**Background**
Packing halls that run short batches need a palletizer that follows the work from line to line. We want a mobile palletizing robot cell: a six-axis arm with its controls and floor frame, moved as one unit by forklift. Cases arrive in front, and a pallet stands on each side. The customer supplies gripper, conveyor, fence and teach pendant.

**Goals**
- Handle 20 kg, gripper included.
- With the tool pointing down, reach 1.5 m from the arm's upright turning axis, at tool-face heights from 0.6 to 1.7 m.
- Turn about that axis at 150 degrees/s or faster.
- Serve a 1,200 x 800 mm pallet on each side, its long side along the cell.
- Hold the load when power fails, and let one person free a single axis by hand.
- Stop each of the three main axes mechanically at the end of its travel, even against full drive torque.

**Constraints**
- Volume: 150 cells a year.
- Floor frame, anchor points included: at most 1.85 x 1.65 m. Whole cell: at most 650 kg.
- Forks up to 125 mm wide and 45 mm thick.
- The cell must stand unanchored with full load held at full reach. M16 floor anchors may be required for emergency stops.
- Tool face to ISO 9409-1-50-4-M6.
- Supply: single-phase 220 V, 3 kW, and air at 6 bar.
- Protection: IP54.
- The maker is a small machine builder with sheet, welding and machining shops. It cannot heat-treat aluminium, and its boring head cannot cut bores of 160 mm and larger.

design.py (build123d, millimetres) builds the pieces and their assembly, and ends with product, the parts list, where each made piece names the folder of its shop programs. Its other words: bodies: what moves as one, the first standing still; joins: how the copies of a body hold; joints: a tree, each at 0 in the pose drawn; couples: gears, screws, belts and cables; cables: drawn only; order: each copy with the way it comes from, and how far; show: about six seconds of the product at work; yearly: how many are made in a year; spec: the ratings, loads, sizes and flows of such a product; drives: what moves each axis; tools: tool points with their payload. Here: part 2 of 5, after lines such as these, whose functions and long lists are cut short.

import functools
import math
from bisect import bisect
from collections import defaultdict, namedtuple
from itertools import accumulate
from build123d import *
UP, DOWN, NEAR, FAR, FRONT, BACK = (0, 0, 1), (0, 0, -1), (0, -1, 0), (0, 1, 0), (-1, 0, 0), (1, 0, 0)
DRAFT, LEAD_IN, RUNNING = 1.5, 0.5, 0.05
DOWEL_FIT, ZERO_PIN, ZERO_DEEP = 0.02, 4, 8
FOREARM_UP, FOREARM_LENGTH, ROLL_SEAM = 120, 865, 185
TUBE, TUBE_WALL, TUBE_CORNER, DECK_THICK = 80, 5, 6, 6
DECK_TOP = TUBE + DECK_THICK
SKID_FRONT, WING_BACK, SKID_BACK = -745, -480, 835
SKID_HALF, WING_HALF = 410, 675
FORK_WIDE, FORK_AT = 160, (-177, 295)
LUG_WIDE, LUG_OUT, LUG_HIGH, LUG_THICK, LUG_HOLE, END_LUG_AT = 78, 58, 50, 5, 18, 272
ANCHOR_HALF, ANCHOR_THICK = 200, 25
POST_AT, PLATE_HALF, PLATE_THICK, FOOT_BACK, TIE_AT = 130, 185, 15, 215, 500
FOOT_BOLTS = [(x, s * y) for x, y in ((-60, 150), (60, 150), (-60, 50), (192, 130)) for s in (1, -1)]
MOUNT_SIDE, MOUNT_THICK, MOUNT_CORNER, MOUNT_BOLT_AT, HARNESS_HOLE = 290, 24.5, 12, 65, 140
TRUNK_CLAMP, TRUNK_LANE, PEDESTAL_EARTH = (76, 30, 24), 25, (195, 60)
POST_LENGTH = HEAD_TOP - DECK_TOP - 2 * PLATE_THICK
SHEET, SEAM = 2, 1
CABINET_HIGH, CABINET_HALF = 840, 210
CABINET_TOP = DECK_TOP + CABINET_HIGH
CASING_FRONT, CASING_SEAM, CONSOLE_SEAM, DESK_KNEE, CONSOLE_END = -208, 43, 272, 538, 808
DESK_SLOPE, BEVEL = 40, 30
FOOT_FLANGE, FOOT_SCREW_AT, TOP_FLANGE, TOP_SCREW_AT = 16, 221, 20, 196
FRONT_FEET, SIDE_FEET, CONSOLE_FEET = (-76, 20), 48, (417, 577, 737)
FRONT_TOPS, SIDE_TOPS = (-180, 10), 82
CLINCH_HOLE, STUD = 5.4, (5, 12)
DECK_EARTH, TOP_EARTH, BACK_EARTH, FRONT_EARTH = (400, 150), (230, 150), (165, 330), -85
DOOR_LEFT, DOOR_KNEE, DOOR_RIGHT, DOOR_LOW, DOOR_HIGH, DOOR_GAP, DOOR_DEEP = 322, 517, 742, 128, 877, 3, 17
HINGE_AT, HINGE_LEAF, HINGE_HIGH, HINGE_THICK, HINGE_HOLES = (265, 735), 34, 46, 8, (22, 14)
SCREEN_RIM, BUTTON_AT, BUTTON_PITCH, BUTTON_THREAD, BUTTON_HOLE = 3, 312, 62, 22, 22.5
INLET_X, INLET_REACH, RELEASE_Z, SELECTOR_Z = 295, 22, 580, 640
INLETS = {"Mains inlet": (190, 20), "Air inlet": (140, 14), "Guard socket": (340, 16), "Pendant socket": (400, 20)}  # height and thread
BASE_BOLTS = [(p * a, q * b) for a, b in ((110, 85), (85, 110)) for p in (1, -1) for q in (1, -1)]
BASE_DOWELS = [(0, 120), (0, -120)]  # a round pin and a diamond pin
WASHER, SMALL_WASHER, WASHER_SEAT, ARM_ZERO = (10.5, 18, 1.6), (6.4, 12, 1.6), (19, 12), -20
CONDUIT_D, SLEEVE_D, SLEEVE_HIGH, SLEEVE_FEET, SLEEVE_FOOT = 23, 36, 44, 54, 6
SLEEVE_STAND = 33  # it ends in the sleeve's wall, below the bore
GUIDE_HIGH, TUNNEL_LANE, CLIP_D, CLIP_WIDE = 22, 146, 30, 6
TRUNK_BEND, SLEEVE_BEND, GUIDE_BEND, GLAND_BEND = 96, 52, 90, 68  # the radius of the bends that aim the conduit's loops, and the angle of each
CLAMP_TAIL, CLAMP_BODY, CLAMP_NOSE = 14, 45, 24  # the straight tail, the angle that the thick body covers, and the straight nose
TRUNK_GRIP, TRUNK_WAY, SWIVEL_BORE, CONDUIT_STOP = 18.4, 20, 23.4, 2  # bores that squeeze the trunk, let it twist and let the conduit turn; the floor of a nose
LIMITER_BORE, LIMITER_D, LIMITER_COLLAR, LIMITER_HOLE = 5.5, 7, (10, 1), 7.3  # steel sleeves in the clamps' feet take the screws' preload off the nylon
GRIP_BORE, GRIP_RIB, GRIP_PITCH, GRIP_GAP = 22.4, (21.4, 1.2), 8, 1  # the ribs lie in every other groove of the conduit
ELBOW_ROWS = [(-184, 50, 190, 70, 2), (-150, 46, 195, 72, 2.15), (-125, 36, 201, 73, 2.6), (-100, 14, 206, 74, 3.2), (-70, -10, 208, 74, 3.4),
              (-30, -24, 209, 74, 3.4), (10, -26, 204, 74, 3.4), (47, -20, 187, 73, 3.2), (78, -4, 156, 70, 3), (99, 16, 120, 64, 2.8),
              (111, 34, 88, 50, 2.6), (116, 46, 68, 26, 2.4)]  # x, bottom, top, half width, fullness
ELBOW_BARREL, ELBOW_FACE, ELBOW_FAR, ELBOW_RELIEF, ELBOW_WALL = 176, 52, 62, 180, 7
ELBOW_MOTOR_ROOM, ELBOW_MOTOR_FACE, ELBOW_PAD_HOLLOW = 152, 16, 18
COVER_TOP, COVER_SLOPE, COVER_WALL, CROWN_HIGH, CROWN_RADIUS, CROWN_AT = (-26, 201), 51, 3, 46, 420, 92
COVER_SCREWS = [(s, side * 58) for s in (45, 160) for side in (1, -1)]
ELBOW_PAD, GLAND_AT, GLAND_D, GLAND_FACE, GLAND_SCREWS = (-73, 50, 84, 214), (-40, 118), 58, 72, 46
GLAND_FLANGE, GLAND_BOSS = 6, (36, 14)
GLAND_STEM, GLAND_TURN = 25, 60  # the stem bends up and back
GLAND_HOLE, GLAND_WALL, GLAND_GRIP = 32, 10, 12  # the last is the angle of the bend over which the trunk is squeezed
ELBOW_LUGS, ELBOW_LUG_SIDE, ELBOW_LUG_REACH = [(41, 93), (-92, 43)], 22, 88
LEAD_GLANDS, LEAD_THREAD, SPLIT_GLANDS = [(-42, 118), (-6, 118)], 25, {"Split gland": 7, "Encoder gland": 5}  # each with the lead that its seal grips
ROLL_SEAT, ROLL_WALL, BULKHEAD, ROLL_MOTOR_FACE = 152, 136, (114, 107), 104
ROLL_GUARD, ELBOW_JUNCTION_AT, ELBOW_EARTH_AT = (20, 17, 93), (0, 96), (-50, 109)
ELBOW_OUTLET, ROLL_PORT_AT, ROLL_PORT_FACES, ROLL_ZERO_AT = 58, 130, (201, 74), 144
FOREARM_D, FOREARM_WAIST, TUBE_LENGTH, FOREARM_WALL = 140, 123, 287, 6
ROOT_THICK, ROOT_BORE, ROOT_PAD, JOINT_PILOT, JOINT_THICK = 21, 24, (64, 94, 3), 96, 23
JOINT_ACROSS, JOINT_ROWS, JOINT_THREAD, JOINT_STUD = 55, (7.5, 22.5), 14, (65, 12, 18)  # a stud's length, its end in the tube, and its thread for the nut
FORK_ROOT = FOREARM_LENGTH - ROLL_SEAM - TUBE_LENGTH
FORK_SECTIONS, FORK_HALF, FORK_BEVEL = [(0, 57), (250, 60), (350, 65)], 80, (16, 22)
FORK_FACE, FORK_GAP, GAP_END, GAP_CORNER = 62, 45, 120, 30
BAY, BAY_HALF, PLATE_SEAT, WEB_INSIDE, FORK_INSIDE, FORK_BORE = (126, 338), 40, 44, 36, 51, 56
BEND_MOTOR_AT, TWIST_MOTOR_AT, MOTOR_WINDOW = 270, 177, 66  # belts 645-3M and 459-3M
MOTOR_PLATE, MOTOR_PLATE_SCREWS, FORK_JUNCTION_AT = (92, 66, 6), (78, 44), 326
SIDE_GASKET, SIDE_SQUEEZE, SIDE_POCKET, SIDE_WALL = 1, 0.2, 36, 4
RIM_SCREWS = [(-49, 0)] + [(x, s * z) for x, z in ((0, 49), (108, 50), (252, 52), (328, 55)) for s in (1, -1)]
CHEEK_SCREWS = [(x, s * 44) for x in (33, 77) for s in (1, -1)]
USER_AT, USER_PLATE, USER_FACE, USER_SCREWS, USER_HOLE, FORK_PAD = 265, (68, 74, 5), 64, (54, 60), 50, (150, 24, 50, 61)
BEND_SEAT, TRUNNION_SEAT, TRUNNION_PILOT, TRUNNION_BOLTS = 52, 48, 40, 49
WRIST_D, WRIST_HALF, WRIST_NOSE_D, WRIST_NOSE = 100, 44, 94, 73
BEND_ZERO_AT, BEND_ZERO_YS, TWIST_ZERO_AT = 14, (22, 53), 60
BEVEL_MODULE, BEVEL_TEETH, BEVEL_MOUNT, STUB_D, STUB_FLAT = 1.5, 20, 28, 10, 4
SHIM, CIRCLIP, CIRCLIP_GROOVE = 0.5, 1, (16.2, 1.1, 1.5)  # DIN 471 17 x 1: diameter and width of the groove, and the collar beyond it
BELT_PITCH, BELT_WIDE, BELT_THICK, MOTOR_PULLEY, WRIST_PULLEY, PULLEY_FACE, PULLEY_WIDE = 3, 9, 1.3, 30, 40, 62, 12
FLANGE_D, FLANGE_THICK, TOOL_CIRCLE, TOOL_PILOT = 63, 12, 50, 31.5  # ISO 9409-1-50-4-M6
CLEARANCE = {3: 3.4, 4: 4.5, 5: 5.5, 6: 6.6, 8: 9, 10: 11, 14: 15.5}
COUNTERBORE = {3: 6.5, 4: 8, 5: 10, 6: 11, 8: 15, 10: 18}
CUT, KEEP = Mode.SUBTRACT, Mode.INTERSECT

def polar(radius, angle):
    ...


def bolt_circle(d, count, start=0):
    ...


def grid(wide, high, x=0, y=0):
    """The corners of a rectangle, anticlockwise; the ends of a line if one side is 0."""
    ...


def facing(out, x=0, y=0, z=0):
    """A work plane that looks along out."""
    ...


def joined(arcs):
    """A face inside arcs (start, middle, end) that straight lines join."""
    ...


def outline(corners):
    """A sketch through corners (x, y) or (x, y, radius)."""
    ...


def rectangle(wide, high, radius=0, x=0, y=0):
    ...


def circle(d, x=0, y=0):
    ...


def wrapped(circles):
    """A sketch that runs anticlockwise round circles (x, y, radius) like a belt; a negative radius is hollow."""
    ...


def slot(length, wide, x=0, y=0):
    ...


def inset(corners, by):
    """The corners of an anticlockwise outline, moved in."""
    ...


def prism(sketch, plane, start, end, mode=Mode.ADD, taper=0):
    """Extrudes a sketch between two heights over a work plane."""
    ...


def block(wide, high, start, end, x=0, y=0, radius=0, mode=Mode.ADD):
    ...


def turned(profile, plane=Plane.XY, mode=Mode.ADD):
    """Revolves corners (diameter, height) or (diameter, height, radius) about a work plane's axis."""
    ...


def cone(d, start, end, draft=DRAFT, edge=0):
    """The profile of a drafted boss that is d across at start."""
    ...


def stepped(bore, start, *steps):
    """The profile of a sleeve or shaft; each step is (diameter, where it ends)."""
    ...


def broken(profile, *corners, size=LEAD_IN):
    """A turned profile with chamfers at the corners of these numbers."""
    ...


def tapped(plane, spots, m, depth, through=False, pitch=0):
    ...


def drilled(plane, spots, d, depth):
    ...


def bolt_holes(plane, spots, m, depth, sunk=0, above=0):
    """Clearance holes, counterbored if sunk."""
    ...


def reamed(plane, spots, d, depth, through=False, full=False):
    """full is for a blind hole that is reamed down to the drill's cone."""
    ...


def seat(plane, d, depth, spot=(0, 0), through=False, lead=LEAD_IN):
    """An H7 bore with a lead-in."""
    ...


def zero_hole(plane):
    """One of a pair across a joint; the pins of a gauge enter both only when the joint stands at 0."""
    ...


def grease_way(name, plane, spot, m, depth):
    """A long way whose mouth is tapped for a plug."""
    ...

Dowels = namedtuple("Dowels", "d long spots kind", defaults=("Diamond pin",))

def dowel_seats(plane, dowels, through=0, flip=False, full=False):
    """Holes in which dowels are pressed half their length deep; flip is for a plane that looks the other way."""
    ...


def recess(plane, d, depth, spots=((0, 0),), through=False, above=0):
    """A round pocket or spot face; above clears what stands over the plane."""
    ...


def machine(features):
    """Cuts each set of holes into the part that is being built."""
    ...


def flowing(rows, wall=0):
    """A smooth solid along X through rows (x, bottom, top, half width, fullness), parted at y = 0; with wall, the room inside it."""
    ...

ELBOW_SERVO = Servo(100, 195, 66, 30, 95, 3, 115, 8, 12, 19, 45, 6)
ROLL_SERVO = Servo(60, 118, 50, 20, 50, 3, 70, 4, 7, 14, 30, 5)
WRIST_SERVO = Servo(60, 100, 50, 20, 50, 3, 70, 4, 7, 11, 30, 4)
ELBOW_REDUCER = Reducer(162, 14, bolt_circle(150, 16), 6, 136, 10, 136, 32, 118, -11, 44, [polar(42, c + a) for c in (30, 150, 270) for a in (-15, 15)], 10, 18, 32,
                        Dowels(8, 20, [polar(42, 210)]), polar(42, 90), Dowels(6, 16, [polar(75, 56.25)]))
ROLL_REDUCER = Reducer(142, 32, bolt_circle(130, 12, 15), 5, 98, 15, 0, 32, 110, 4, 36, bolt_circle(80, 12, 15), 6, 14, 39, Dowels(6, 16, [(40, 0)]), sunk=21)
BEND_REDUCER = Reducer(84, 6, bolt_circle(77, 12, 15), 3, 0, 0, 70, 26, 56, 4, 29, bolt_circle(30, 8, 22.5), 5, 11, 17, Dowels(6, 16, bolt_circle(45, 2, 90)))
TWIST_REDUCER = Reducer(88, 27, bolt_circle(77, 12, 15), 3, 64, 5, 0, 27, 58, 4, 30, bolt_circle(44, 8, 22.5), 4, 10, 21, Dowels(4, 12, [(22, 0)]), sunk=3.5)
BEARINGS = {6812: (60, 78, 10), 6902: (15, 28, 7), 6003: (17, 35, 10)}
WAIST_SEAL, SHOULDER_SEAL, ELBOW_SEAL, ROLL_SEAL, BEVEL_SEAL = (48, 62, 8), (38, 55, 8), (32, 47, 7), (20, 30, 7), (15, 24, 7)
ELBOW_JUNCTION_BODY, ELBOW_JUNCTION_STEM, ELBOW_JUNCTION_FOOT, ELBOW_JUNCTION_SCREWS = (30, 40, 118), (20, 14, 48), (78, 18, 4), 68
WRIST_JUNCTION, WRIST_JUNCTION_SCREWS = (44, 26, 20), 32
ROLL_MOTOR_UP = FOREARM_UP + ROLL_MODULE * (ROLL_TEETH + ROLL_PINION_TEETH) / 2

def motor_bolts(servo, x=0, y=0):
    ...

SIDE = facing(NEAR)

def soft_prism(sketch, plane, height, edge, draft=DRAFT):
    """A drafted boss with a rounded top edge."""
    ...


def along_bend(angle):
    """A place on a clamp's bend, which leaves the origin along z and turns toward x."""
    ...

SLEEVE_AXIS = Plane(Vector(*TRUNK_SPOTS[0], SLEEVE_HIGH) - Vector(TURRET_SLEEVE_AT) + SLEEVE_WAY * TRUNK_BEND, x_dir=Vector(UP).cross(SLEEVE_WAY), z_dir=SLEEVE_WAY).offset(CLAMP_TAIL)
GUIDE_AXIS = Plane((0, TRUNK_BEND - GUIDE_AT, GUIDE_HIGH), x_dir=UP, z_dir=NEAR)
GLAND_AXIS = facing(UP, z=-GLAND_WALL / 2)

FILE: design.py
def ribbed(bore, start, end):
    """The corners of a bore with ribs for the conduit's grooves."""
    (rib, wide), corners = GRIP_RIB, []
    for k in range(int((end - start) // GRIP_PITCH)):
        low = start + (k + 0.5) * GRIP_PITCH - wide / 2
        corners += [(bore, low), (rib, low), (rib, low + wide), (bore, low + wide)]
    return corners


def bent(d, axis, start, end, mode=Mode.ADD):
    """Sweeps a circle between two angles of a clamp's bend."""
    return revolve(axis.location * along_bend(start) * circle(d), Axis(axis.origin + axis.x_dir * TRUNK_BEND, axis.y_dir), end - start, mode=mode)


def conduit_nose(axis, angle, bore):
    """The socket for the conduit at the end of a bend."""
    inside = [(bore + 4, CLAMP_NOSE), (bore, CLAMP_NOSE - 3), *ribbed(bore, CONDUIT_STOP, CLAMP_NOSE - 3)[::-1], (bore, CONDUIT_STOP), (TRUNK_WAY, CONDUIT_STOP)]
    turned([(TRUNK_WAY, 0), (CLIP_D, 0), (CLIP_D, CLAMP_NOSE), *inside], Plane(axis.location * along_bend(angle)))


def clamp_tube(axis, angle, bore):
    """Both halves of a clamp. Its tail squeezes the trunk, which is free to twist from there on."""
    turned(broken(stepped(TRUNK_GRIP, -CLAMP_TAIL, (CLIP_D, CLIP_WIDE + 1 - CLAMP_TAIL), (SLEEVE_D, 0)), 0, 5, size=1), axis)
    bent(SLEEVE_D, axis, 0, CLAMP_BODY)
    bent(CLIP_D, axis, CLAMP_BODY, angle)
    bent(TRUNK_WAY, axis, 0, angle, CUT)
    conduit_nose(axis, angle, bore)


def clamp_feet():
    """A bridge on two feet, which stand on z = 0."""
    prism(slot(SLEEVE_FEET + 14, 14), Plane.XY, 3.5, SLEEVE_FOOT)
    for spot in grid(SLEEVE_FEET, 0):
        prism(circle(14, *spot), Plane.XY, 0, 3.5)
    block(SLEEVE_FEET - 12, 14, 3.5, 12)
    machine([drilled(facing(UP, z=SLEEVE_FOOT), grid(SLEEVE_FEET, 0), LIMITER_HOLE, SLEEVE_FOOT)])


def make_conduit_sleeve():
    """The lower half of the turret's clamp, which grips both the trunk and the shoulder's conduit."""
    with BuildPart() as holder:
        clamp_feet()
        prism(outline([(-16, 12), (16, 12), (10, SLEEVE_STAND), (-10, SLEEVE_STAND)]), SIDE, -3, 7)
        clamp_tube(SLEEVE_AXIS, SLEEVE_BEND, GRIP_BORE)
        split(bisect_by=facing(DOWN, z=SLEEVE_HIGH - GRIP_GAP / 2))
    return holder.part


def make_sleeve_cap():
    """A clip at each end draws it down, and a gap stays between the halves."""
    with BuildPart() as cap:
        clamp_tube(Plane.XY, SLEEVE_BEND, GRIP_BORE)
        split(bisect_by=facing(FAR, y=GRIP_GAP / 2))
    return cap.part


def inside_bend(axis, gap, mode):
    """Works on the cap's side of a guide. The halves meet only at the nose, so that its bore stays wider than the conduit."""
    r, end, tail = TRUNK_BEND, TRUNK_BEND + CLAMP_NOSE, -CLAMP_TAIL
    side = outline([(gap, tail), (end, tail), (end, r), (r + CONDUIT_STOP, r), (r + CONDUIT_STOP, r - gap), (gap, r - gap, r - gap)])
    prism(side, Plane(axis.location * SIDE.location), -SLEEVE_D, SLEEVE_D, mode)


def make_conduit_guide():
    """It leads the trunk out of a pocket along the joint's axis, where its nose turns round the end of the conduit."""
    with BuildPart() as guide:
        clamp_feet()
        prism(outline([(-14, 0), (18, 0), (18, GUIDE_HIGH), (-14, 2 * GUIDE_HIGH)]), facing(BACK), -5, 5)
        clamp_tube(GUIDE_AXIS, GUIDE_BEND, SWIVEL_BORE)
        inside_bend(GUIDE_AXIS, -GRIP_GAP / 2, CUT)
    return guide.part


def make_guide_cap():
    with BuildPart() as cap:
        clamp_tube(Plane.XY, GUIDE_BEND, SWIVEL_BORE)
        inside_bend(Plane.XY, GRIP_GAP / 2, KEEP)
    return cap.part


GLAND_SPOTS = bolt_circle(GLAND_SCREWS, 4, GLAND_TURN + 45)
GLAND_HOLES = dict(screws=bolt_holes(facing(UP, z=GLAND_FLANGE), bolt_circle(GLAND_SCREWS, 4, 45), 4, GLAND_FLANGE, sunk=2.2))


def make_conduit_gland():
    """One of two halves, which are laid round trunk and conduit once the plug is in."""
    with BuildPart() as gland:
        turned(broken(stepped(0, 1 - GLAND_WALL, (GLAND_HOLE - 0.2, 0), (GLAND_D, GLAND_FLANGE), GLAND_BOSS), 1, 4, size=1))
        bent(GLAND_STEM, GLAND_AXIS, GLAND_GRIP / 2, GLAND_BEND)
        prism(circle(TRUNK_GRIP), GLAND_AXIS, -GLAND_WALL, 0, CUT)
        bent(TRUNK_GRIP, GLAND_AXIS, 0, GLAND_GRIP, CUT)
        bent(TRUNK_WAY, GLAND_AXIS, GLAND_GRIP, GLAND_BEND, CUT)
        conduit_nose(GLAND_AXIS, GLAND_BEND, GRIP_BORE)
        prism(rectangle(SLEEVE_D, GRIP_GAP), Plane(GLAND_AXIS.location * along_bend(GLAND_BEND)), 0, CLAMP_NOSE, CUT)
        machine(GLAND_HOLES.values())
        split(bisect_by=facing(FAR))
    return gland.part


def make_gland_cap():
    half = make_conduit_gland()
    with BuildPart() as cap:
        mirror(half, Plane.XZ)
    return cap.part


# ---------------------------------------------------------------- Elbow

ELBOW_SEAT = facing(NEAR, y=-ELBOW_FACE)
ELBOW_MOTOR = facing(FAR, y=-ELBOW_MOTOR_FACE)
ROLL_PLANE = facing(FRONT, -ROLL_SEAT, 0, FOREARM_UP)
ROLL_MOTOR = facing(BACK, -ROLL_MOTOR_FACE, 0, ROLL_MOTOR_UP)
ELBOW_JUNCTION = facing(BACK, -ROLL_MOTOR_FACE, *ELBOW_JUNCTION_AT)
GLAND_PLANE = facing(NEAR, GLAND_AT[0], -GLAND_FACE, GLAND_AT[1])
LEAD_PLANE = facing(FAR, y=GLAND_FACE)
COVER_PLANE = Plane(Location((COVER_TOP[0], 0, COVER_TOP[1]), (0, COVER_SLOPE, 0)))

ELBOW_HOLES = dict(
    elbow_pilot=seat(ELBOW_SEAT, ELBOW_REDUCER.pilot, 13),
    elbow_bolts=tapped(ELBOW_SEAT, ELBOW_REDUCER.bolts, 6, 13),
    elbow_dowel=dowel_seats(ELBOW_SEAT, ELBOW_REDUCER.case_dowels),
    shaft_way=seat(ELBOW_SEAT.offset(-13), 40, ELBOW_FACE - ELBOW_MOTOR_FACE - 13, through=True),
    gland_face=recess(GLAND_PLANE, GLAND_D + 2, 0, above=3),
    gland=recess(GLAND_PLANE, GLAND_HOLE, GLAND_WALL, through=True),
    gland_screws=tapped(GLAND_PLANE, GLAND_SPOTS, 4, GLAND_WALL, True),
    motor_face=recess(ELBOW_MOTOR, 140, 0, above=3),
    motor_pilot=seat(ELBOW_MOTOR, ELBOW_SERVO.pilot, 4),
    elbow_seal=seat(ELBOW_MOTOR.offset(-4), ELBOW_SEAL[1], 10),
    **grease_way("elbow_outlet", ELBOW_MOTOR, (0, ELBOW_OUTLET), 8, ELBOW_FACE - ELBOW_MOTOR_FACE - 13),
    motor_bolts=tapped(ELBOW_MOTOR, motor_bolts(ELBOW_SERVO), 8, 15),
    lead_faces=recess(LEAD_PLANE, LEAD_THREAD + 10, 0, [(x, -z) for x, z in LEAD_GLANDS], above=3),
    lead_glands=tapped(LEAD_PLANE, [(x, -z) for x, z in LEAD_GLANDS], LEAD_THREAD, 9, True, 1.5),
    roll_inlet=tapped(facing(UP, -ROLL_PORT_AT, 0, ROLL_PORT_FACES[0]), [(0, 0)], 8, 10, True),
    roll_outlet=tapped(facing(FAR, -ROLL_PORT_AT, ROLL_PORT_FACES[1], FOREARM_UP), [(0, 0)], 8, 10, True),
    elbow_zero=zero_hole(facing(FRONT, 2 - ELBOW_BARREL / 2, -30, ARM_ZERO)),
    roll_zero=zero_hole(facing(FAR, -ROLL_ZERO_AT, ROLL_PORT_FACES[1] - 1, FOREARM_UP)),
    roll_pilot=seat(ROLL_PLANE, ROLL_REDUCER.pilot, ROLL_SEAT - ROLL_WALL, through=True),
    roll_bolts=tapped(ROLL_PLANE, ROLL_REDUCER.bolts, 5, 10),
    guard_seat=reamed(facing(FRONT, -BULKHEAD[0], 0, FOREARM_UP), [(0, 0)], ROLL_GUARD[0], BULKHEAD[0] - ROLL_MOTOR_FACE, True),
    roll_motor_pilot=seat(ROLL_MOTOR, ROLL_SERVO.pilot, BULKHEAD[0] - ROLL_MOTOR_FACE, through=True),
    roll_motor_bolts=tapped(ROLL_MOTOR, motor_bolts(ROLL_SERVO), 4, BULKHEAD[0] - ROLL_MOTOR_FACE, True),
    junction_screws=tapped(ELBOW_JUNCTION, grid(ELBOW_JUNCTION_SCREWS, 0), 4, BULKHEAD[0] - ROLL_MOTOR_FACE, True),
    earth_screw=tapped(facing(BACK, -BULKHEAD[1]), [ELBOW_EARTH_AT], 5, BULKHEAD[0] - BULKHEAD[1], True),
    cover_screws=tapped(COVER_PLANE, COVER_SCREWS, 4, 10))
MOTOR_WELL = [(0, ELBOW_MOTOR_FACE - 2), (ELBOW_MOTOR_ROOM - 4, ELBOW_MOTOR_FACE - 2, 3), (ELBOW_MOTOR_ROOM, -ELBOW_FAR)]
ROLL_MOTOR_PAD = ROLL_SERVO.frame - 2


@functools.cache
def elbow_skin(wall=0):
    return flowing(ELBOW_ROWS, wall)


def over_seam(start, end, mode):
    """Works on all that lies between two heights over the cover's seam."""
    return prism(rectangle(700, 300, x=100), COVER_PLANE, start, end, mode)


@functools.cache
def elbow_body(stock=0):
    with BuildPart() as elbow:
        add(elbow_skin())
        over_seam(stock, 200, CUT)
        turned(cone(ELBOW_RELIEF, ELBOW_FACE, 90, -2), SIDE, CUT)
        turned(cone(ELBOW_RELIEF, -ELBOW_FAR, -90, -2), SIDE, CUT)
        turned([(0, ELBOW_FACE), (ELBOW_BARREL - 3, ELBOW_FACE), (ELBOW_BARREL, 0), (ELBOW_BARREL - 3, -ELBOW_FAR, 5), (0, -ELBOW_FAR)], SIDE)
        turned([*MOTOR_WELL, (0, -ELBOW_FAR)], SIDE, CUT)
        x, long, wide, top = ELBOW_PAD
        for side in (1, -1):
            prism(rectangle(long, 16, 3, x, top - 8), SIDE, 0, side * wide / 2, taper=DRAFT)
        for place in ELBOW_LUGS:
            add(soft_prism(rectangle(ELBOW_LUG_SIDE + 1, ELBOW_LUG_SIDE + 1, 3, *place), SIDE.offset(ELBOW_FACE - 2), ELBOW_LUG_REACH - ELBOW_FACE + 2, 2))
    return elbow.part


@functools.cache
def elbow_room(stock=0):
    """The gear chamber in front of the bulkhead, and the motor room behind it, which rises into the top pad to keep the wall even"""
    with BuildPart() as room:
        add(elbow_skin(ELBOW_WALL))
        x, long, wide, top = ELBOW_PAD
        add(soft_prism(rectangle(long - 2 * ELBOW_WALL, wide - 2 * ELBOW_WALL, 4, x), facing(UP, z=top - ELBOW_WALL - ELBOW_PAD_HOLLOW), ELBOW_PAD_HOLLOW, 3))
        over_seam(stock + 1, 200, CUT)
        prism(rectangle(300, 500), facing(FRONT), ROLL_WALL, 200, CUT)
        prism(rectangle(300, 500), facing(FRONT), BULKHEAD[1], BULKHEAD[0], CUT)
        prism(circle(ELBOW_BARREL - 8), SIDE, -90, 90, CUT)
        for face, end in ((ELBOW_FACE - ELBOW_WALL, 90), (ELBOW_WALL - ELBOW_FAR, -90)):
            prism(circle(ELBOW_RELIEF + 2 * ELBOW_WALL), SIDE, face, end, CUT)
        prism(outline([(-90, -60), (130, -60), (130, 44), (0, 60), (-90, 44)]), SIDE, -90, 90, CUT)
        prism(rectangle(ROLL_MOTOR_PAD, ROLL_MOTOR_PAD, 4), ROLL_MOTOR, -5, stock, CUT)
        prism(rectangle(ELBOW_JUNCTION_FOOT[0] + 2, ELBOW_JUNCTION_FOOT[1] + 2, 4), ELBOW_JUNCTION, -5, 0, CUT)
        prism(circle(GLAND_D), GLAND_PLANE, -GLAND_WALL, 0, CUT)
        for s, y in COVER_SCREWS:
            prism(rectangle(14, 26, 6, s, y + math.copysign(6, y)), COVER_PLANE, -17, stock + 2, CUT)
    return room.part


def make_elbow_housing():
    with BuildPart() as elbow:
        add(elbow_body())
        add(elbow_room(), mode=CUT)
        prism(rectangle(200, 200), ROLL_PLANE, 0, 50, CUT)
        machine(ELBOW_HOLES.values())
    return elbow.part


COVER_BOSS = 3


def dome(wall=0):
    """The elbow's skin above the seam, with a flatter crown; the seam is z = 0."""
    with BuildPart() as shape:
        add(COVER_PLANE.location.inverse() * elbow_skin(wall))
        block(700, 300, 0, 200, x=100, mode=KEEP)
        add(Location((CROWN_AT, 0, CROWN_HIGH - CROWN_RADIUS), (90, 0, -90)) * Solid.make_sphere(CROWN_RADIUS - wall), mode=KEEP)
    return shape.part


def cover_outside():
    with BuildPart() as outside:
        add(dome())
        for spot in COVER_SCREWS:
            turned(cone(COUNTERBORE[4], COVER_BOSS, 50, -1), facing(UP, *spot), CUT)
    return outside.part


def cover_room():
    with BuildPart() as room:
        add(dome(COVER_WALL))
        for spot in COVER_SCREWS:
            turned(cone(COUNTERBORE[4] + 2 * COVER_WALL, -1, 60, -1), facing(UP, *spot), CUT)
            prism(circle(CLEARANCE[4], *spot), Plane.XY, 0, COVER_BOSS)
    return room.part


def make_elbow_cover():
    with BuildPart() as cover:
        add(cover_outside())
        add(cover_room(), mode=CUT)
    return cover.part


def elbow_gasket_outline():
    """Sixteen arcs round each edge of the seam, and an ear at each screw"""
    def edge(wall):
        seam = dome(wall).faces().filter_by(Plane.XY)[0].outer_wire()
        return joined([tuple(Vector(*tuple(seam @ ((k + f) % 16 / 16))[:2]) for f in (0, 0.5, 1)) for k in range(16)])

    return (edge(0) - (edge(ELBOW_WALL) - holes_of(14, COVER_SCREWS)) - holes_of(CLEARANCE[4], COVER_SCREWS)).face()


def make_elbow_gasket():
    sketch = elbow_gasket_outline()
    with BuildPart() as gasket:
        extrude(sketch, SIDE_GASKET, dir=UP)
    return gasket.part


ROLL_GUARD_SEAT = ROLL_GUARD[0] + 0.07, BULKHEAD[0] - ROLL_MOTOR_FACE
ROLL_GUARD_PROFILE = broken([(ROLL_GUARD[1], 0), (ROLL_GUARD_SEAT[0], 0), ROLL_GUARD_SEAT, (ROLL_GUARD[0], ROLL_GUARD_SEAT[1] + 2), ROLL_GUARD[::2], ROLL_GUARD[1:]], 0, 1, 4, 5)


def make_roll_guard():
    """Keeps the wrist harness off the spinning hollow shaft, and is the track of the forearm's lip seal"""
    with BuildPart() as guard:
        turned(ROLL_GUARD_PROFILE)
    return guard.part


# ---------------------------------------------------------------- Forearm tube; its axis is z, from the roll seam forward

TUBE_SEAT = ROLL_SEAT + ROLL_REDUCER.face - ROLL_SEAM
JOINT_SPOTS = [spot for row in JOINT_ROWS for spot in grid(2 * JOINT_ACROSS, 2 * row)]
JOINT_DOWEL = Dowels(6, 16, [(0, 58)], "Dowel")
TUBE_HOLES = dict(
    root_bolts=bolt_holes(facing(DOWN, z=TUBE_SEAT), ROLL_REDUCER.spots, 6, ROOT_THICK - TUBE_SEAT),
    root_dowel=dowel_seats(facing(DOWN, z=TUBE_SEAT), ROLL_REDUCER.dowels, full=True),
    zero=zero_hole(facing(BACK, FOREARM_D / 2, 0, ROOT_THICK / 2)),
    joint_bolts=tapped(facing(UP, z=TUBE_LENGTH), JOINT_SPOTS, 6, JOINT_THREAD),
    dowel=dowel_seats(facing(UP, z=TUBE_LENGTH), JOINT_DOWEL, flip=True, full=True))
TUBE_SEATS = [seat(facing(DOWN), ROLL_REDUCER.output, TUBE_SEAT), seat(facing(DOWN, z=TUBE_SEAT), *ROLL_SEAL[1:]), recess(facing(DOWN), ROOT_BORE, ROOT_THICK),
              seat(facing(UP, z=TUBE_LENGTH), JOINT_PILOT, JOINT_THICK)]


def waisted(wall, start, end):
    """Revolves the tube's hollow-backed outline, less a wall, between two heights."""
    flank = tuple(Vector(d / 2 - wall, z) for d, z in ((FOREARM_D, 0), (FOREARM_WAIST, TUBE_LENGTH / 2), (FOREARM_D, TUBE_LENGTH)))
    sketch = joined([flank, (Vector(0, TUBE_LENGTH),) * 3, (Vector(0, 0),) * 3]) & rectangle(200, end - start, y=(start + end) / 2)
    return Solid.revolve(Plane.XZ * sketch.face(), 360, Axis.Z)


def tube_room(stock=0):
    """A raised ring on its floor is faced for the washers of the root's screws"""
    inner, outer, high = ROOT_PAD
    with BuildPart() as room:
        add(waisted(FOREARM_WALL, ROOT_THICK - high, TUBE_LENGTH - JOINT_THICK))
        fillet(room.edges().filter_by(lambda e: e.is_closed), 6)
        turned(stepped(inner, 0, (outer, ROOT_THICK + stock)), mode=CUT)
        fillet(room.edges().group_by(Axis.Z)[0].filter_by(lambda e: e.length < math.pi * outer + 1), 2)
    return room.part


def make_forearm_tube():
    with BuildPart() as tube:
        add(waisted(0, 0, TUBE_LENGTH))
        add(tube_room(), mode=CUT)
        machine([*TUBE_SEATS, *TUBE_HOLES.values()])
    return tube.part


# ---------------------------------------------------------------- Wrist fork

COVER_FACE = FORK_FACE + SIDE_GASKET - SIDE_SQUEEZE
COVER_END = FORK_SECTIONS[-1][0]
JOINT_PLANE = facing(BACK, FORK_ROOT)
USER_PLANE = facing(UP, USER_AT, 0, USER_FACE)
PLATE_SEATS = [facing(NEAR, BEND_MOTOR_AT, -PLATE_SEAT), facing(FAR, TWIST_MOTOR_AT, PLATE_SEAT)]
CHEEKS = [facing(NEAR, y=-FORK_FACE), facing(FAR, y=FORK_FACE)]
FORK_HOLES = dict(
    flange_room=recess(CHEEKS[0], BEND_REDUCER.outer + 1, FORK_FACE - BEND_SEAT),
    bend_pilot=seat(facing(NEAR, y=-BEND_SEAT), BEND_REDUCER.body, BEND_SEAT - FORK_GAP, through=True),
    bend_bolts=tapped(facing(NEAR, y=-BEND_SEAT), BEND_REDUCER.bolts, 3, BEND_SEAT - FORK_GAP, True),
    trunnion_bearing=seat(CHEEKS[1], BEARINGS[6812][1], FORK_FACE - TRUNNION_SEAT),
    trunnion_way=recess(facing(FAR, y=TRUNNION_SEAT), 72, TRUNNION_SEAT - FORK_GAP, through=True),
    **{f"{side}_rim": tapped(cheek, RIM_SCREWS, 3, 7.5) for side, cheek in zip(("near", "far"), CHEEKS)},
    **{f"{side}_cheek": tapped(cheek, CHEEK_SCREWS, 5, 9) for side, cheek in zip(("near", "far"), CHEEKS)},
    **{f"{side}_plate": tapped(plane, grid(*MOTOR_PLATE_SCREWS), 4, PLATE_SEAT - WEB_INSIDE, True) for side, plane in zip(("near", "far"), PLATE_SEATS)},
    junction_screws=bolt_holes(facing(NEAR, FORK_JUNCTION_AT, -PLATE_SEAT), grid(0, WRIST_JUNCTION_SCREWS), 4, PLATE_SEAT - WEB_INSIDE),
    joint_bolts=bolt_holes(JOINT_PLANE, JOINT_SPOTS, 6, FORK_ROOT - BAY[1]),  # the studs' washers bear on the milled end walls of the bays under the side covers
    zero=zero_hole(facing(UP, BEND_ZERO_AT, BEND_ZERO_YS[1], FORK_SECTIONS[0][1])),
    dowel=reamed(JOINT_PLANE, JOINT_DOWEL.spots, JOINT_DOWEL.d + DOWEL_FIT, JOINT_DOWEL.long / 2 + 1),
    harness_way=recess(JOINT_PLANE.offset(5), FORK_BORE, 19, through=True),
    user_way=recess(USER_PLANE, USER_HOLE, USER_FACE - FORK_INSIDE, through=True),
    user_screws=tapped(USER_PLANE, grid(*USER_SCREWS), 4, 7))
JOINT_SPIGOT = broken(stepped(0, 0, (JOINT_PILOT - 0.08, 5)), 2)


def fork_half_section(high):
    """Corners (y, z, radius) of the upper half of the wrist unit's bevelled section."""
    shoulder = (FORK_HALF - FORK_BEVEL[0], high - (FORK_HALF - FORK_BEVEL[0]) * math.tan(math.radians(DRAFT)), 10)
    flank = (FORK_HALF, high - FORK_BEVEL[1], 16)
    return [flank, shoulder, (0, high, 0), (-shoulder[0], *shoulder[1:]), (-flank[0], *flank[1:])]


def fork_section(x, high):
    upper = fork_half_section(high)
    return (facing(BACK, x) * outline(upper + [(y, -z, r) for y, z, r in upper[::-1]])).outer_wire()


@functools.cache
def fork_skin():
    """Fork and side covers as one body: a round nose, a bevelled length and a flare into the tube."""
    sections = [fork_section(*row) for row in FORK_SECTIONS]
    onto_tube = lambda p: Vector(0, p.Y, p.Z).normalized() * (FOREARM_D / 2) + Vector(FORK_ROOT, 0, 0)
    root = Wire([Edge.make_three_point_arc(*(onto_tube(e @ f) for f in (0, 0.5, 1))) for e in sections[-1].order_edges()])
    with BuildPart() as skin:
        add(Solid.make_loft([*sections, root], ruled=True))
        nose = outline([(FORK_HALF, 0), *fork_half_section(FORK_SECTIONS[0][1]), (-FORK_HALF, 0)])
        revolve(facing(BACK) * nose, Axis((0, 0, 0), NEAR), 180)
    return skin.part


def beside_covers(y, side, mode, short=0, taper=0):
    """Works on all that lies beyond y on one side, along the length of the covers."""
    return prism(rectangle(500, 200, x=COVER_END - short - 250), SIDE, side * y, side * 100, mode, taper)


def gap_outline(less=0):
    half, end, corner = FORK_GAP - less, GAP_END - less, GAP_CORNER - less
    return outline([(-80, -half, 12), (end, -half, corner), (end, half, corner), (-80, half, 12)])


def fork_gap(less=0):
    return Solid.extrude(Plane.XY.offset(-80) * gap_outline(less), (0, 0, 160))


def bay_outline(less=0):
    return rectangle(BAY[1] - BAY[0] - 2 * less, 2 * (BAY_HALF - less), 11, (BAY[0] + BAY[1]) / 2)


@functools.cache
def fork_body(stock=0):
    with BuildPart() as fork:
        add(fork_skin())
        for side in (1, -1):
            beside_covers(FORK_FACE + stock, side, CUT, stock, -DRAFT * bool(stock))
            for x, long, wide, top in (FORK_PAD, (USER_AT, USER_PLATE[0] + 2, USER_PLATE[1], USER_FACE + 3)):
                prism(rectangle(long, 10, 0, x, top - 5), SIDE, 0, side * wide / 2, taper=DRAFT)
    return fork.part


@functools.cache
def fork_room():
    """The motor bay, the windows that the motors go through, and the room in the root"""
    with BuildPart() as room:
        prism(rectangle(2 * WEB_INSIDE, 2 * FORK_INSIDE, 8), facing(BACK), GAP_END + 8, FORK_ROOT - 14)
        prism(rectangle(2 * PLATE_SEAT, 2 * FORK_INSIDE + 4, 24), facing(BACK), BAY[1] + 8, FORK_ROOT - 14)
        for x in (BEND_MOTOR_AT, TWIST_MOTOR_AT):
            prism(rectangle(MOTOR_WINDOW, 2 * BAY_HALF - 2, 5, x), SIDE, -PLATE_SEAT, PLATE_SEAT)
        prism(rectangle(60, 60, 8, BAY[1] - 33), SIDE, -PLATE_SEAT, 0)
    return room.part


def make_wrist_fork():
    with BuildPart() as fork:
        add(fork_body())
        add(fork_gap(), mode=CUT)
        add(fork_room(), mode=CUT)
        for side in (1, -1):
            prism(bay_outline(), SIDE, side * PLATE_SEAT, side * FORK_FACE, CUT)
        prism(rectangle(100, 100), USER_PLANE, 0, 10, CUT)
        turned(JOINT_SPIGOT, JOINT_PLANE)
        machine(FORK_HOLES.values())
    return fork.part


COVER_HOLES = dict(rim=bolt_holes(facing(NEAR, y=-COVER_FACE - 3.2), RIM_SCREWS, 3, 3.2, above=14),
                   cheek=bolt_holes(facing(NEAR, y=-COVER_FACE - 4.2), CHEEK_SCREWS, 5, 4.2, above=13))


def side_cover_body(start=COVER_FACE):
    with BuildPart() as cover:
        add(fork_skin())
        beside_covers(start, 1, KEEP, 0.5, DRAFT)
    return cover.part


def side_cover_room(start=COVER_FACE):
    """Room for the belt and its pulleys"""
    flare = 20
    more = (COVER_FACE - start) * math.tan(math.radians(flare))
    return soft_prism(wrapped([(0, 0, SIDE_POCKET + more), (BAY[1] - SIDE_POCKET, 0, SIDE_POCKET + 4 + more)]), SIDE.offset(start), FORK_HALF - SIDE_WALL - start, 3, flare)


def make_side_cover():
    with BuildPart() as cover:
        add(side_cover_body())
        add(side_cover_room(), mode=CUT)
        machine(COVER_HOLES.values())
    return cover.part


def side_gasket_outline():
    (_, nose), (knee, high), (end, tail) = FORK_SECTIONS
    lower = [(knee, 2.5 - high), (end - 1, 2.5 - tail)]
    outer = joined([tuple(Vector(*polar(nose - 2.5, a)) for a in (90, 180, 270)), *((Vector(*p),) * 3 for p in lower + [(x, -z) for x, z in lower[::-1]])])
    holes = [circle(CLEARANCE[h], *spot) for h, spots in ((3, RIM_SCREWS), (5, CHEEK_SCREWS)) for spot in spots]
    return (outer - [circle(BEND_REDUCER.outer + 2), rectangle(BAY[1], 2 * SIDE_POCKET, 5, BAY[1] / 2), *holes]).face()


def make_side_gasket():
    with BuildPart() as gasket:
        extrude(side_gasket_outline(), SIDE_GASKET, dir=UP)
    return gasket.part


MOTOR_PLATE_HOLES = dict(pilot=seat(facing(DOWN), WRIST_SERVO.pilot, MOTOR_PLATE[2], through=True), motor=tapped(facing(DOWN), motor_bolts(WRIST_SERVO), 4, MOTOR_PLATE[2], True))
TENSION_SLOT = (7.5, CLEARANCE[4])


def make_motor_plate():
    """Slides on four slots to tension the belt"""
    with BuildPart() as plate:
        block(*MOTOR_PLATE[:2], 0, MOTOR_PLATE[2], radius=8)
        for spot in grid(*MOTOR_PLATE_SCREWS):
            prism(slot(*TENSION_SLOT, *spot), Plane.XY, 0, MOTOR_PLATE[2], CUT)
        machine(MOTOR_PLATE_HOLES.values())
    return plate.part


USER_SOCKET_AT, USER_AIR_AT = (-8, 0), grid(0, 20, 13)
USER_PLATE_HOLES = dict(screws=bolt_holes(facing(UP, z=USER_PLATE[2]), grid(*USER_SCREWS), 4, USER_PLATE[2]),
                        socket=tapped(facing(UP, z=USER_PLATE[2]), [USER_SOCKET_AT], 16, USER_PLATE[2], True, 1.5),
                        air=tapped(facing(UP, z=USER_PLATE[2]), USER_AIR_AT, 10, USER_PLATE[2], True, 1))


def make_user_plate():
    """Carries the gripper's socket and air ports."""
    with BuildPart() as plate:
        block(*USER_PLATE[:2], 0, USER_PLATE[2], radius=5)
        machine(USER_PLATE_HOLES.values())
    return plate.part


# ---------------------------------------------------------------- Wrist

WRIST_SEAT = BEND_SEAT + BEND_REDUCER.flange - BEND_REDUCER.face
WRIST_WEB = 7
NOSE_PLANE = facing(FRONT, -WRIST_NOSE)
TWIST_BEARINGS_END = WRIST_NOSE - TWIST_REDUCER.pilot_long - SHIM
TWIST_BEARINGS, BEVEL_SHOULDER = TWIST_BEARINGS_END - 2 * BEARINGS[6003][2], BEVEL_MOUNT + SHIM
WRIST_HOLES = dict(
    case_room=recess(facing(NEAR, y=-WRIST_HALF), BEND_REDUCER.body + 2, WRIST_HALF - WRIST_SEAT - 2),
    bend_pilot=seat(facing(NEAR, y=-WRIST_SEAT - 2), BEND_REDUCER.output, 2),
    bevel_room=seat(facing(FAR, y=WRIST_HALF), TRUNNION_PILOT, WRIST_HALF + WRIST_SEAT - WRIST_WEB),
    bend_bolts=bolt_holes(facing(NEAR, y=-WRIST_SEAT), BEND_REDUCER.spots, 5, WRIST_WEB),
    bend_dowels=dowel_seats(facing(NEAR, y=-WRIST_SEAT), BEND_REDUCER.dowels),
    **grease_way("bevel_inlet", facing(BACK, WRIST_D / 2 + 2), (0, 0), 6, (WRIST_D - TRUNNION_PILOT) / 2 + 3),
    **grease_way("bevel_outlet", facing(DOWN, z=-WRIST_D / 2 - 2), (0, 0), 6, (WRIST_D - TRUNNION_PILOT) / 2 + 3),
    bend_zero=zero_hole(facing(UP, BEND_ZERO_AT, BEND_ZERO_YS[0], WRIST_D / 2)),
    twist_zero=zero_hole(facing(DOWN, -TWIST_ZERO_AT, 0, -WRIST_NOSE_D / 2)),
    trunnion_bolts=tapped(facing(FAR, y=WRIST_HALF), bolt_circle(TRUNNION_BOLTS, 6, 30), 4, 10),
    twist_pilot=seat(NOSE_PLANE, TWIST_REDUCER.pilot, TWIST_REDUCER.pilot_long),
    twist_bearings=seat(NOSE_PLANE.offset(-TWIST_REDUCER.pilot_long), BEARINGS[6003][1], 2 * BEARINGS[6003][2] + SHIM),
    bevel_way=recess(facing(FRONT, -TWIST_BEARINGS), 33, TWIST_BEARINGS - 8),
    twist_bolts=tapped(NOSE_PLANE, TWIST_REDUCER.bolts, 3, 8))


def wrist_body(stock=0):
    half = WRIST_HALF + stock
    with BuildPart() as wrist:
        lean = 2 * half * math.tan(math.radians(2))
        turned([(0, -half), (WRIST_D + 3 - lean, -half), (WRIST_D + 3, 0), (WRIST_D + 3 - lean, half), (0, half)], SIDE)
        turned(stepped(0, 0, (WRIST_NOSE_D, WRIST_NOSE)), facing(FRONT))
        prism(rectangle(300, 200), SIDE, -half, half, KEEP)
    return wrist.part


def make_wrist_housing():
    with BuildPart() as wrist:
        add(wrist_body())
        machine(WRIST_HOLES.values())
    return wrist.part


TRUNNION_END = TRUNNION_SEAT + BEARINGS[6812][2] + 2
TRUNNION_OUTSIDE = [(TRUNNION_PILOT - 0.02, WRIST_HALF), (BEARINGS[6812][0], TRUNNION_END - 2), (65, TRUNNION_END)]
TRUNNION_PROFILE = broken([*stepped(BEARINGS[6902][1], BEVEL_SHOULDER + 1, *TRUNNION_OUTSIDE), (BEARINGS[6902][1], TRUNNION_END - 7), (BEVEL_SEAL[1], TRUNNION_END - 7),
                           (BEVEL_SEAL[1], BEVEL_SHOULDER + 8), (BEARINGS[6902][1], BEVEL_SHOULDER + 8)], 0, 1, 3, 7)
TRUNNION_HOLES = dict(screws=bolt_holes(facing(UP, z=TRUNNION_END), bolt_circle(TRUNNION_BOLTS, 6, 30), 4, TRUNNION_END - WRIST_HALF, sunk=4.5))


def make_trunnion():
    """The wrist's far journal, with the bevel shaft's seal and two bearings inside it; z is the distance from the wrist centre"""
    with BuildPart() as trunnion:
        turned(TRUNNION_PROFILE)
        machine(TRUNNION_HOLES.values())
    return trunnion.part


BEVEL_TOE = 12
PULLEY_END = PULLEY_FACE + PULLEY_WIDE
BEVEL_SHAFT_PROFILE = broken(stepped(0, BEVEL_TOE, (STUB_D - 0.02, BEVEL_SHOULDER), (18, BEVEL_SHOULDER + 1), (BEARINGS[6902][0], PULLEY_FACE), (STUB_D - 0.02, PULLEY_END)), 1, 6, 8)
BEVEL_SHAFT_FLATS = [(BEVEL_TOE, BEVEL_SHOULDER), (PULLEY_FACE, PULLEY_END)]
# The twist shaft's bearings are tight on a k5 seat, between its shoulder and a circlip; their outer rings lie between the housing's shoulder and the reducer's pilot.
# Shims are picked to leave under 0.05 of play in each of the two stacks, and one behind each bevel gear sets the mesh
TWIST_SHAFT_END, TWIST_SEAT, CIRCLIP_FACE = WRIST_NOSE + 12, BEARINGS[6003][0] + 0.01, TWIST_BEARINGS_END + SHIM + CIRCLIP
TWIST_SEAT_END, TWIST_GROOVE = CIRCLIP_FACE + CIRCLIP_GROOVE[2], (CIRCLIP_GROOVE[0], CIRCLIP_FACE - CIRCLIP_GROOVE[1], CIRCLIP_FACE)
TWIST_SHAFT_PROFILE = broken(stepped(0, BEVEL_TOE, (STUB_D - 0.02, BEVEL_SHOULDER), (21, TWIST_BEARINGS), (TWIST_SEAT, TWIST_SEAT_END), (STUB_D - 0.02, TWIST_SHAFT_END)), 1, 6, 8, size=0.3)
TWIST_SHAFT_FLATS = [(BEVEL_TOE, BEVEL_SHOULDER), (TWIST_SEAT_END, TWIST_SHAFT_END)]


def flatted_shaft(profile, flats, *grooves):
    """A shaft with a driving flat at each end; z is the distance from the wrist centre"""
    with BuildPart() as shaft:
        turned(profile)
        for d, start, end in grooves:
            turned(stepped(d, start, (2 * d, end)), mode=CUT)
        for start, end in flats:
            block(STUB_D, STUB_D, start, end, x=STUB_FLAT + STUB_D / 2, mode=CUT)
    return shaft.part


def make_bevel_shaft():
    return flatted_shaft(BEVEL_SHAFT_PROFILE, BEVEL_SHAFT_FLATS)


def make_twist_shaft():
    return flatted_shaft(TWIST_SHAFT_PROFILE, TWIST_SHAFT_FLATS, TWIST_GROOVE)


FLANGE_PROFILE = broken([(TWIST_REDUCER.output, -2), (FLANGE_D, -2), (FLANGE_D, FLANGE_THICK), (TOOL_PILOT, FLANGE_THICK), (TOOL_PILOT, 6), (20, 6), (20, 0), (TWIST_REDUCER.output, 0)], 0, 1, 2, 3)
TOOL_FACE = facing(UP, z=FLANGE_THICK)
FLANGE_HOLES = dict(screws=bolt_holes(TOOL_FACE, TWIST_REDUCER.spots, 4, FLANGE_THICK, sunk=4.5), tool=tapped(TOOL_FACE, bolt_circle(TOOL_CIRCLE, 4, 45), 6, FLANGE_THICK, True),
                    dowel=reamed(TOOL_FACE, [(0, -TOOL_CIRCLE / 2)], 6, FLANGE_THICK, True), clocking=dowel_seats(TOOL_FACE, TWIST_REDUCER.dowels, FLANGE_THICK))
FLANGE_ZERO = zero_hole(facing(FAR, 0, FLANGE_D / 2, FLANGE_THICK / 2))


def make_tool_flange():
    """ISO 9409-1-50-4-M6"""
    with BuildPart() as flange:
        turned(FLANGE_PROFILE)
        machine([*FLANGE_HOLES.values(), FLANGE_ZERO])
    return flange.part

# ---------------------------------------------------------------- Skid and pedestal

Length = namedtuple("Length", "wide long start end", defaults=(0, 0))  # start and end are mitres
FORK_EDGES = [x + s * FORK_WIDE / 2 for x in FORK_AT for s in (-1, 1)]
LENGTHS = {
    "cross_tube": Length(TUBE, 2 * WING_HALF),
    "fork_tube": Length(FORK_WIDE, 2 * SKID_HALF),
    "front_rail": Length(TUBE, FORK_EDGES[0] - SKID_FRONT - TUBE),
    "middle_rail": Length(TUBE, FORK_EDGES[2] - FORK_EDGES[1]),
    "rear_rail": Length(TUBE, SKID_BACK - TUBE / 2 - FORK_EDGES[3], 0, -45),
    "end_rail": Length(TUBE, 2 * SKID_HALF - TUBE, 45, -45),
    "wing_end": Length(TUBE, WING_BACK - SKID_FRONT - 1.5 * TUBE, 0, -45),
    "wing_back": Length(TUBE, WING_HALF - SKID_HALF - TUBE / 2, 0, -45),
    "post": Length(TUBE, POST_LENGTH),
    "tie": Length(TUBE, 2 * POST_AT - TUBE),
}


def sawn_tube(name):
    """Hollow section along x from 0."""
    wide, long, start, end = LENGTHS[name]
    lean = [wide * math.tan(math.radians(a)) for a in (start, end)]
    with BuildPart() as tube:
        prism((rectangle(wide, TUBE, TUBE_CORNER) - rectangle(wide - 2 * TUBE_WALL, TUBE - 2 * TUBE_WALL, TUBE_CORNER - TUBE_WALL)).face(), facing(BACK), -wide, long + wide)
        prism(outline([(-lean[0], -wide), (long - lean[1], -wide), (long + lean[1], wide), (lean[0], wide)]), Plane.XY, -TUBE, TUBE, KEEP)
    return tube.part


def make_cross_tube():
    return sawn_tube("cross_tube")


def make_fork_tube():
    return sawn_tube("fork_tube")


def make_front_rail():
    return sawn_tube("front_rail")


def make_middle_rail():
    return sawn_tube("middle_rail")


def make_rear_rail():
    return sawn_tube("rear_rail")


def make_end_rail():
    return sawn_tube("end_rail")


def make_wing_end():
    return sawn_tube("wing_end")


def make_wing_back():
    return sawn_tube("wing_back")


def make_post():
    return sawn_tube("post")


TIE_HOLES = dict(clamp=tapped(facing(FAR, POST_AT - TUBE / 2, TUBE / 2), [(0, 0)], 6, TUBE_WALL, True))


def make_tie():
    with BuildPart() as tie:
        add(sawn_tube("tie"))
        machine(TIE_HOLES.values())
    return tie.part


# A panel is a flat face on z = 0. Each flange lies to the left of its edge from a to b, and has its x along that edge.
Panel = namedtuple("Panel", "sketch cutouts flanges taps", defaults=((), (), ()))
Flange = namedtuple("Flange", "a b angle panel")
Sheet = namedtuple("Sheet", "thickness panel radius", defaults=(0,))


def holes_of(d, spots):
    return [circle(d, *spot) for spot in spots]


def strip(a, b, angle, reach, cutouts=(), taps=(), flanges=()):
    """A plain rectangular flange."""
    long = math.dist(a, b)
    return Flange(a, b, angle, Panel(rectangle(long, reach, 0, long / 2, reach / 2), cutouts, flanges, taps))


def flange_planes(sheet, plane, flange):
    """The edge's plane, the axis of the bend, and the plane of the flange."""
    a, b = (plane.from_local_coords(p) for p in (flange.a, flange.b))
    edge = Plane(a, x_dir=b - a, z_dir=plane.z_dir)
    high = sheet.thickness + sheet.radius if flange.angle > 0 else -sheet.radius
    beyond = Plane(edge.location * Pos(0, 0, high) * Rot(flange.angle, 0, 0) * Pos(0, 0, -high))
    return edge, Axis(a + plane.z_dir * high, (b - a) * flange.angle), beyond


def fold(sheet, panel, plane):
    face = panel.sketch - [*panel.cutouts, *(circle(m, x, y) for x, y, m in panel.taps)] if panel.cutouts or panel.taps else panel.sketch
    prism(face.face(), plane, 0, sheet.thickness)
    for flange in panel.flanges:
        edge, axis, beyond = flange_planes(sheet, plane, flange)
        long = math.dist(flange.a, flange.b)
        revolve(edge.location * Plane.XZ.location * rectangle(long, sheet.thickness, 0, long / 2, sheet.thickness / 2), axis, abs(flange.angle))
        fold(sheet, flange.panel, beyond)


def folded(sheet):
    with BuildPart() as piece:
        fold(sheet, sheet.panel, Plane.XY)
    return piece.part


def sheet_taps(sheet, panel=None, plane=Plane.XY):
    """The tapped holes of a panel and of its flanges."""
    panel = panel or sheet.panel
    own = [tapped(plane.offset(sheet.thickness), [(x, y)], m, sheet.thickness, True) for x, y, m in panel.taps]
    return own + [h for flange in panel.flanges for h in sheet_taps(sheet, flange.panel, flange_planes(sheet, plane, flange)[2])]


def both_sides(xs, y):
    return [(x, s * y) for x in xs for s in (1, -1)]


CASING_MIDDLE = (CASING_SEAM + CONSOLE_SEAM) / 2
FOOT_SPOTS = both_sides([*FRONT_FEET, CASING_MIDDLE - SIDE_FEET, CASING_MIDDLE + SIDE_FEET, *CONSOLE_FEET], FOOT_SCREW_AT)
TOP_SPOTS = both_sides([*FRONT_TOPS, CASING_MIDDLE - SIDE_TOPS, CASING_MIDDLE + SIDE_TOPS], TOP_SCREW_AT)
MOUNT_BOLTS = grid(2 * MOUNT_BOLT_AT, 2 * MOUNT_BOLT_AT)
ANCHOR_MIDDLE = (FORK_EDGES[1] + FORK_EDGES[2]) / 2


def deck():
    half = [(SKID_FRONT, -WING_HALF, 3), (WING_BACK, -WING_HALF, 3), (WING_BACK, -SKID_HALF), (SKID_BACK, -SKID_HALF, 3)]
    return Sheet(DECK_THICK, Panel(outline(half + [(c[0], -c[1], *c[2:]) for c in half[::-1]]), holes_of(18, FOOT_BOLTS), taps=[(*spot, 5) for spot in (*FOOT_SPOTS, DECK_EARTH)]))


def anchor_plate():
    """Welded between the fork tubes, to take the pedestal's bolts"""
    return Sheet(ANCHOR_THICK, Panel(rectangle(FORK_EDGES[2] - FORK_EDGES[1], 2 * ANCHOR_HALF, 10, ANCHOR_MIDDLE), taps=[(*spot, 16) for spot in FOOT_BOLTS]))


def foot_plate():
    corners = [(-PLATE_HALF, -PLATE_HALF, 10), (FOOT_BACK, -PLATE_HALF, 10), (FOOT_BACK, PLATE_HALF, 10), (-PLATE_HALF, PLATE_HALF, 10)]
    return Sheet(PLATE_THICK, Panel(outline(corners), holes_of(18, FOOT_BOLTS) + holes_of(16, grid(2 * POST_AT, 2 * POST_AT)), taps=[(*PEDESTAL_EARTH, 5)]))


def head_plate():
    return Sheet(PLATE_THICK, Panel(rectangle(2 * PLATE_HALF, 2 * PLATE_HALF, 10), [circle(HARNESS_HOLE), *holes_of(18, MOUNT_BOLTS)]))


def foot_lug():
    half, high = LUG_WIDE / 2 - 2 * LUG_THICK, LUG_HIGH - 2 * LUG_THICK
    cheeks = [Flange((-half, 0), (-half, LUG_OUT), 90, Panel(outline([(0, 0), (LUG_OUT, 0), (LUG_OUT, 3), (4, high), (0, high)]))),
              Flange((half, LUG_OUT), (half, 0), 90, Panel(outline([(0, 0), (LUG_OUT, 0), (LUG_OUT, high), (LUG_OUT - 4, high), (0, 3)])))]
    return Sheet(LUG_THICK, Panel(rectangle(2 * half, LUG_OUT, y=LUG_OUT / 2), [circle(LUG_HOLE, 0, LUG_OUT - 24)], cheeks), LUG_THICK)


def make_deck():
    return folded(deck())


def make_anchor_plate():
    return folded(anchor_plate())


def make_foot_plate():
    return folded(foot_plate())


def make_head_plate():
    return folded(head_plate())


def make_foot_lug():
    return folded(foot_lug())


MOUNT_FACE = facing(UP, z=MOUNT_THICK)
MOUNT_HOLES = dict(bolts=tapped(MOUNT_FACE, MOUNT_BOLTS, 16, MOUNT_THICK, True), base_bolts=tapped(MOUNT_FACE, BASE_BOLTS, 14, MOUNT_THICK, True),
                   dowels=reamed(MOUNT_FACE, BASE_DOWELS, 12 - DOWEL_FIT, MOUNT_THICK, True))


def mount_outline():
    """The harness's hood passes the hole, and the waist reducer's bolts and drain are reached through it"""
    return Panel(rectangle(MOUNT_SIDE, MOUNT_SIDE, MOUNT_CORNER), [circle(HARNESS_HOLE)])


def make_mounting_plate():
    with BuildPart() as plate:
        add(folded(Sheet(MOUNT_THICK, mount_outline())))
        machine(MOUNT_HOLES.values())
    return plate.part


# ---------------------------------------------------------------- Cabinet; the walls have y = height above the floor, and z inward

SETBACK = 2 * SHEET
WALL_LOW, WALL_TOP = DECK_TOP + SETBACK, CABINET_TOP - SHEET
INNER_KNEE = DESK_KNEE - SHEET * math.tan(math.radians(DESK_SLOPE / 2))
BEVEL_START = CONSOLE_END - BEVEL
WELD_SETBACK = SHEET * math.tan(math.radians(22.5))


def under_desk(x):
    return WALL_TOP - (x - INNER_KNEE) * math.tan(math.radians(DESK_SLOPE))


def foot_flange(a, b, places):
    return strip(a, b, -90, FOOT_FLANGE + 4, holes_of(CLEARANCE[5], [(p, FOOT_SCREW_AT - CABINET_HALF - SHEET) for p in places]))


def top_flange(a, b, places, studs):
    across = CABINET_HALF - SETBACK - TOP_SCREW_AT
    return strip(a, b, 90, TOP_FLANGE, holes_of(CLINCH_HOLE, [(p, across) for p in places]) + holes_of(STUD[0], [(p, across) for p in studs]))


def casing_front():
    half, high, start = CABINET_HALF - SETBACK, WALL_TOP - SETBACK - WALL_LOW, CASING_FRONT + SETBACK
    long, first = CASING_SEAM - SEAM / 2 - start, 6

    def side(a, b, rising):
        low, top = (0, high) if rising else (high, 0)
        run = lambda x, xs: ((x, first), (x, long), [p - start - first for p in xs]) if x == 0 else ((x, long), (x, first), [start + long - p for p in xs])
        return strip(a, b, 90, long, flanges=[foot_flange(*run(low, FRONT_FEET)), top_flange(*run(top, FRONT_TOPS), [] if rising else run(top, [FRONT_EARTH])[2])])

    right = [(half - 3, DECK_TOP), (half - 3, WALL_LOW), (half, WALL_LOW), (half, WALL_LOW + high), (half - 3, WALL_LOW + high), (half - 3, WALL_TOP)]
    sides = [side((-half, WALL_LOW), (-half, WALL_LOW + high), True), side((half, WALL_LOW + high), (half, WALL_LOW), False)]
    return Sheet(SHEET, Panel(outline(right + [(-x, y) for x, y in right[::-1]]), flanges=sides), SHEET)


def casing_side():
    half, top = (CONSOLE_SEAM - CASING_SEAM - SEAM) / 2, WALL_TOP - SETBACK
    flanges = [foot_flange((half, WALL_LOW), (-half, WALL_LOW), (half - SIDE_FEET, half + SIDE_FEET)), top_flange((-half, top), (half, top), (half - SIDE_TOPS, half + SIDE_TOPS), [half])]
    return Sheet(SHEET, Panel(rectangle(2 * half, top - WALL_LOW, y=(top + WALL_LOW) / 2), flanges=flanges), SHEET)


def casing_top():
    end = CONSOLE_SEAM - SEAM / 2
    corners = [(CASING_FRONT, -CABINET_HALF, SETBACK), (end, -CABINET_HALF), (end, CABINET_HALF), (CASING_FRONT, CABINET_HALF, SETBACK)]
    return Sheet(SHEET, Panel(outline(corners), [rectangle(MOUNT_SIDE + 2, MOUNT_SIDE + 2, MOUNT_CORNER), *holes_of(CLEARANCE[4], TOP_SPOTS), circle(STUD[0], *TOP_EARTH)]))


def mirrored(corners, hand):
    """Corners as seen from inside the far wall (hand 1) or the near wall (hand -1), anticlockwise."""
    return [(hand * c[0], *c[1:]) for c in corners][::hand]


def door_corners(hand, by=0):
    shoulder = DOOR_HIGH - (DOOR_RIGHT - DOOR_KNEE) * math.tan(math.radians(DESK_SLOPE))
    return mirrored(inset([(DOOR_LEFT, DOOR_LOW), (DOOR_RIGHT, DOOR_LOW), (DOOR_RIGHT, shoulder), (DOOR_KNEE, DOOR_HIGH), (DOOR_LEFT, DOOR_HIGH)], by), hand)


HINGE_X = DOOR_LEFT + DOOR_GAP / 2


def hinge_spots(hand, leaf):
    return [(hand * (HINGE_X + leaf * HINGE_HOLES[0]), z + s * HINGE_HOLES[1]) for z in HINGE_AT for s in (1, -1)]


def console_side(hand):
    start, end = CONSOLE_SEAM + SEAM / 2, BEVEL_START - WELD_SETBACK
    corners = [(start, WALL_LOW), (end, WALL_LOW), (end, under_desk(end)), (INNER_KNEE, WALL_TOP, SHEET), (start, WALL_TOP)]
    a, b = (end, start) if hand > 0 else (-start, -end)
    cutouts = [outline([(*c, 2) for c in door_corners(hand)]), *holes_of(CLEARANCE[5], hinge_spots(hand, -1))]
    if hand > 0:
        cutouts += [circle(thread + 0.5, INLET_X, z) for z, thread in INLETS.values()] + holes_of(BUTTON_HOLE, [(INLET_X, RELEASE_Z), (INLET_X, SELECTOR_Z)])
    return Sheet(SHEET, Panel(outline(mirrored(corners, hand)), cutouts, [foot_flange((a, WALL_LOW), (b, WALL_LOW), [a - hand * x for x in CONSOLE_FEET])]), SHEET)
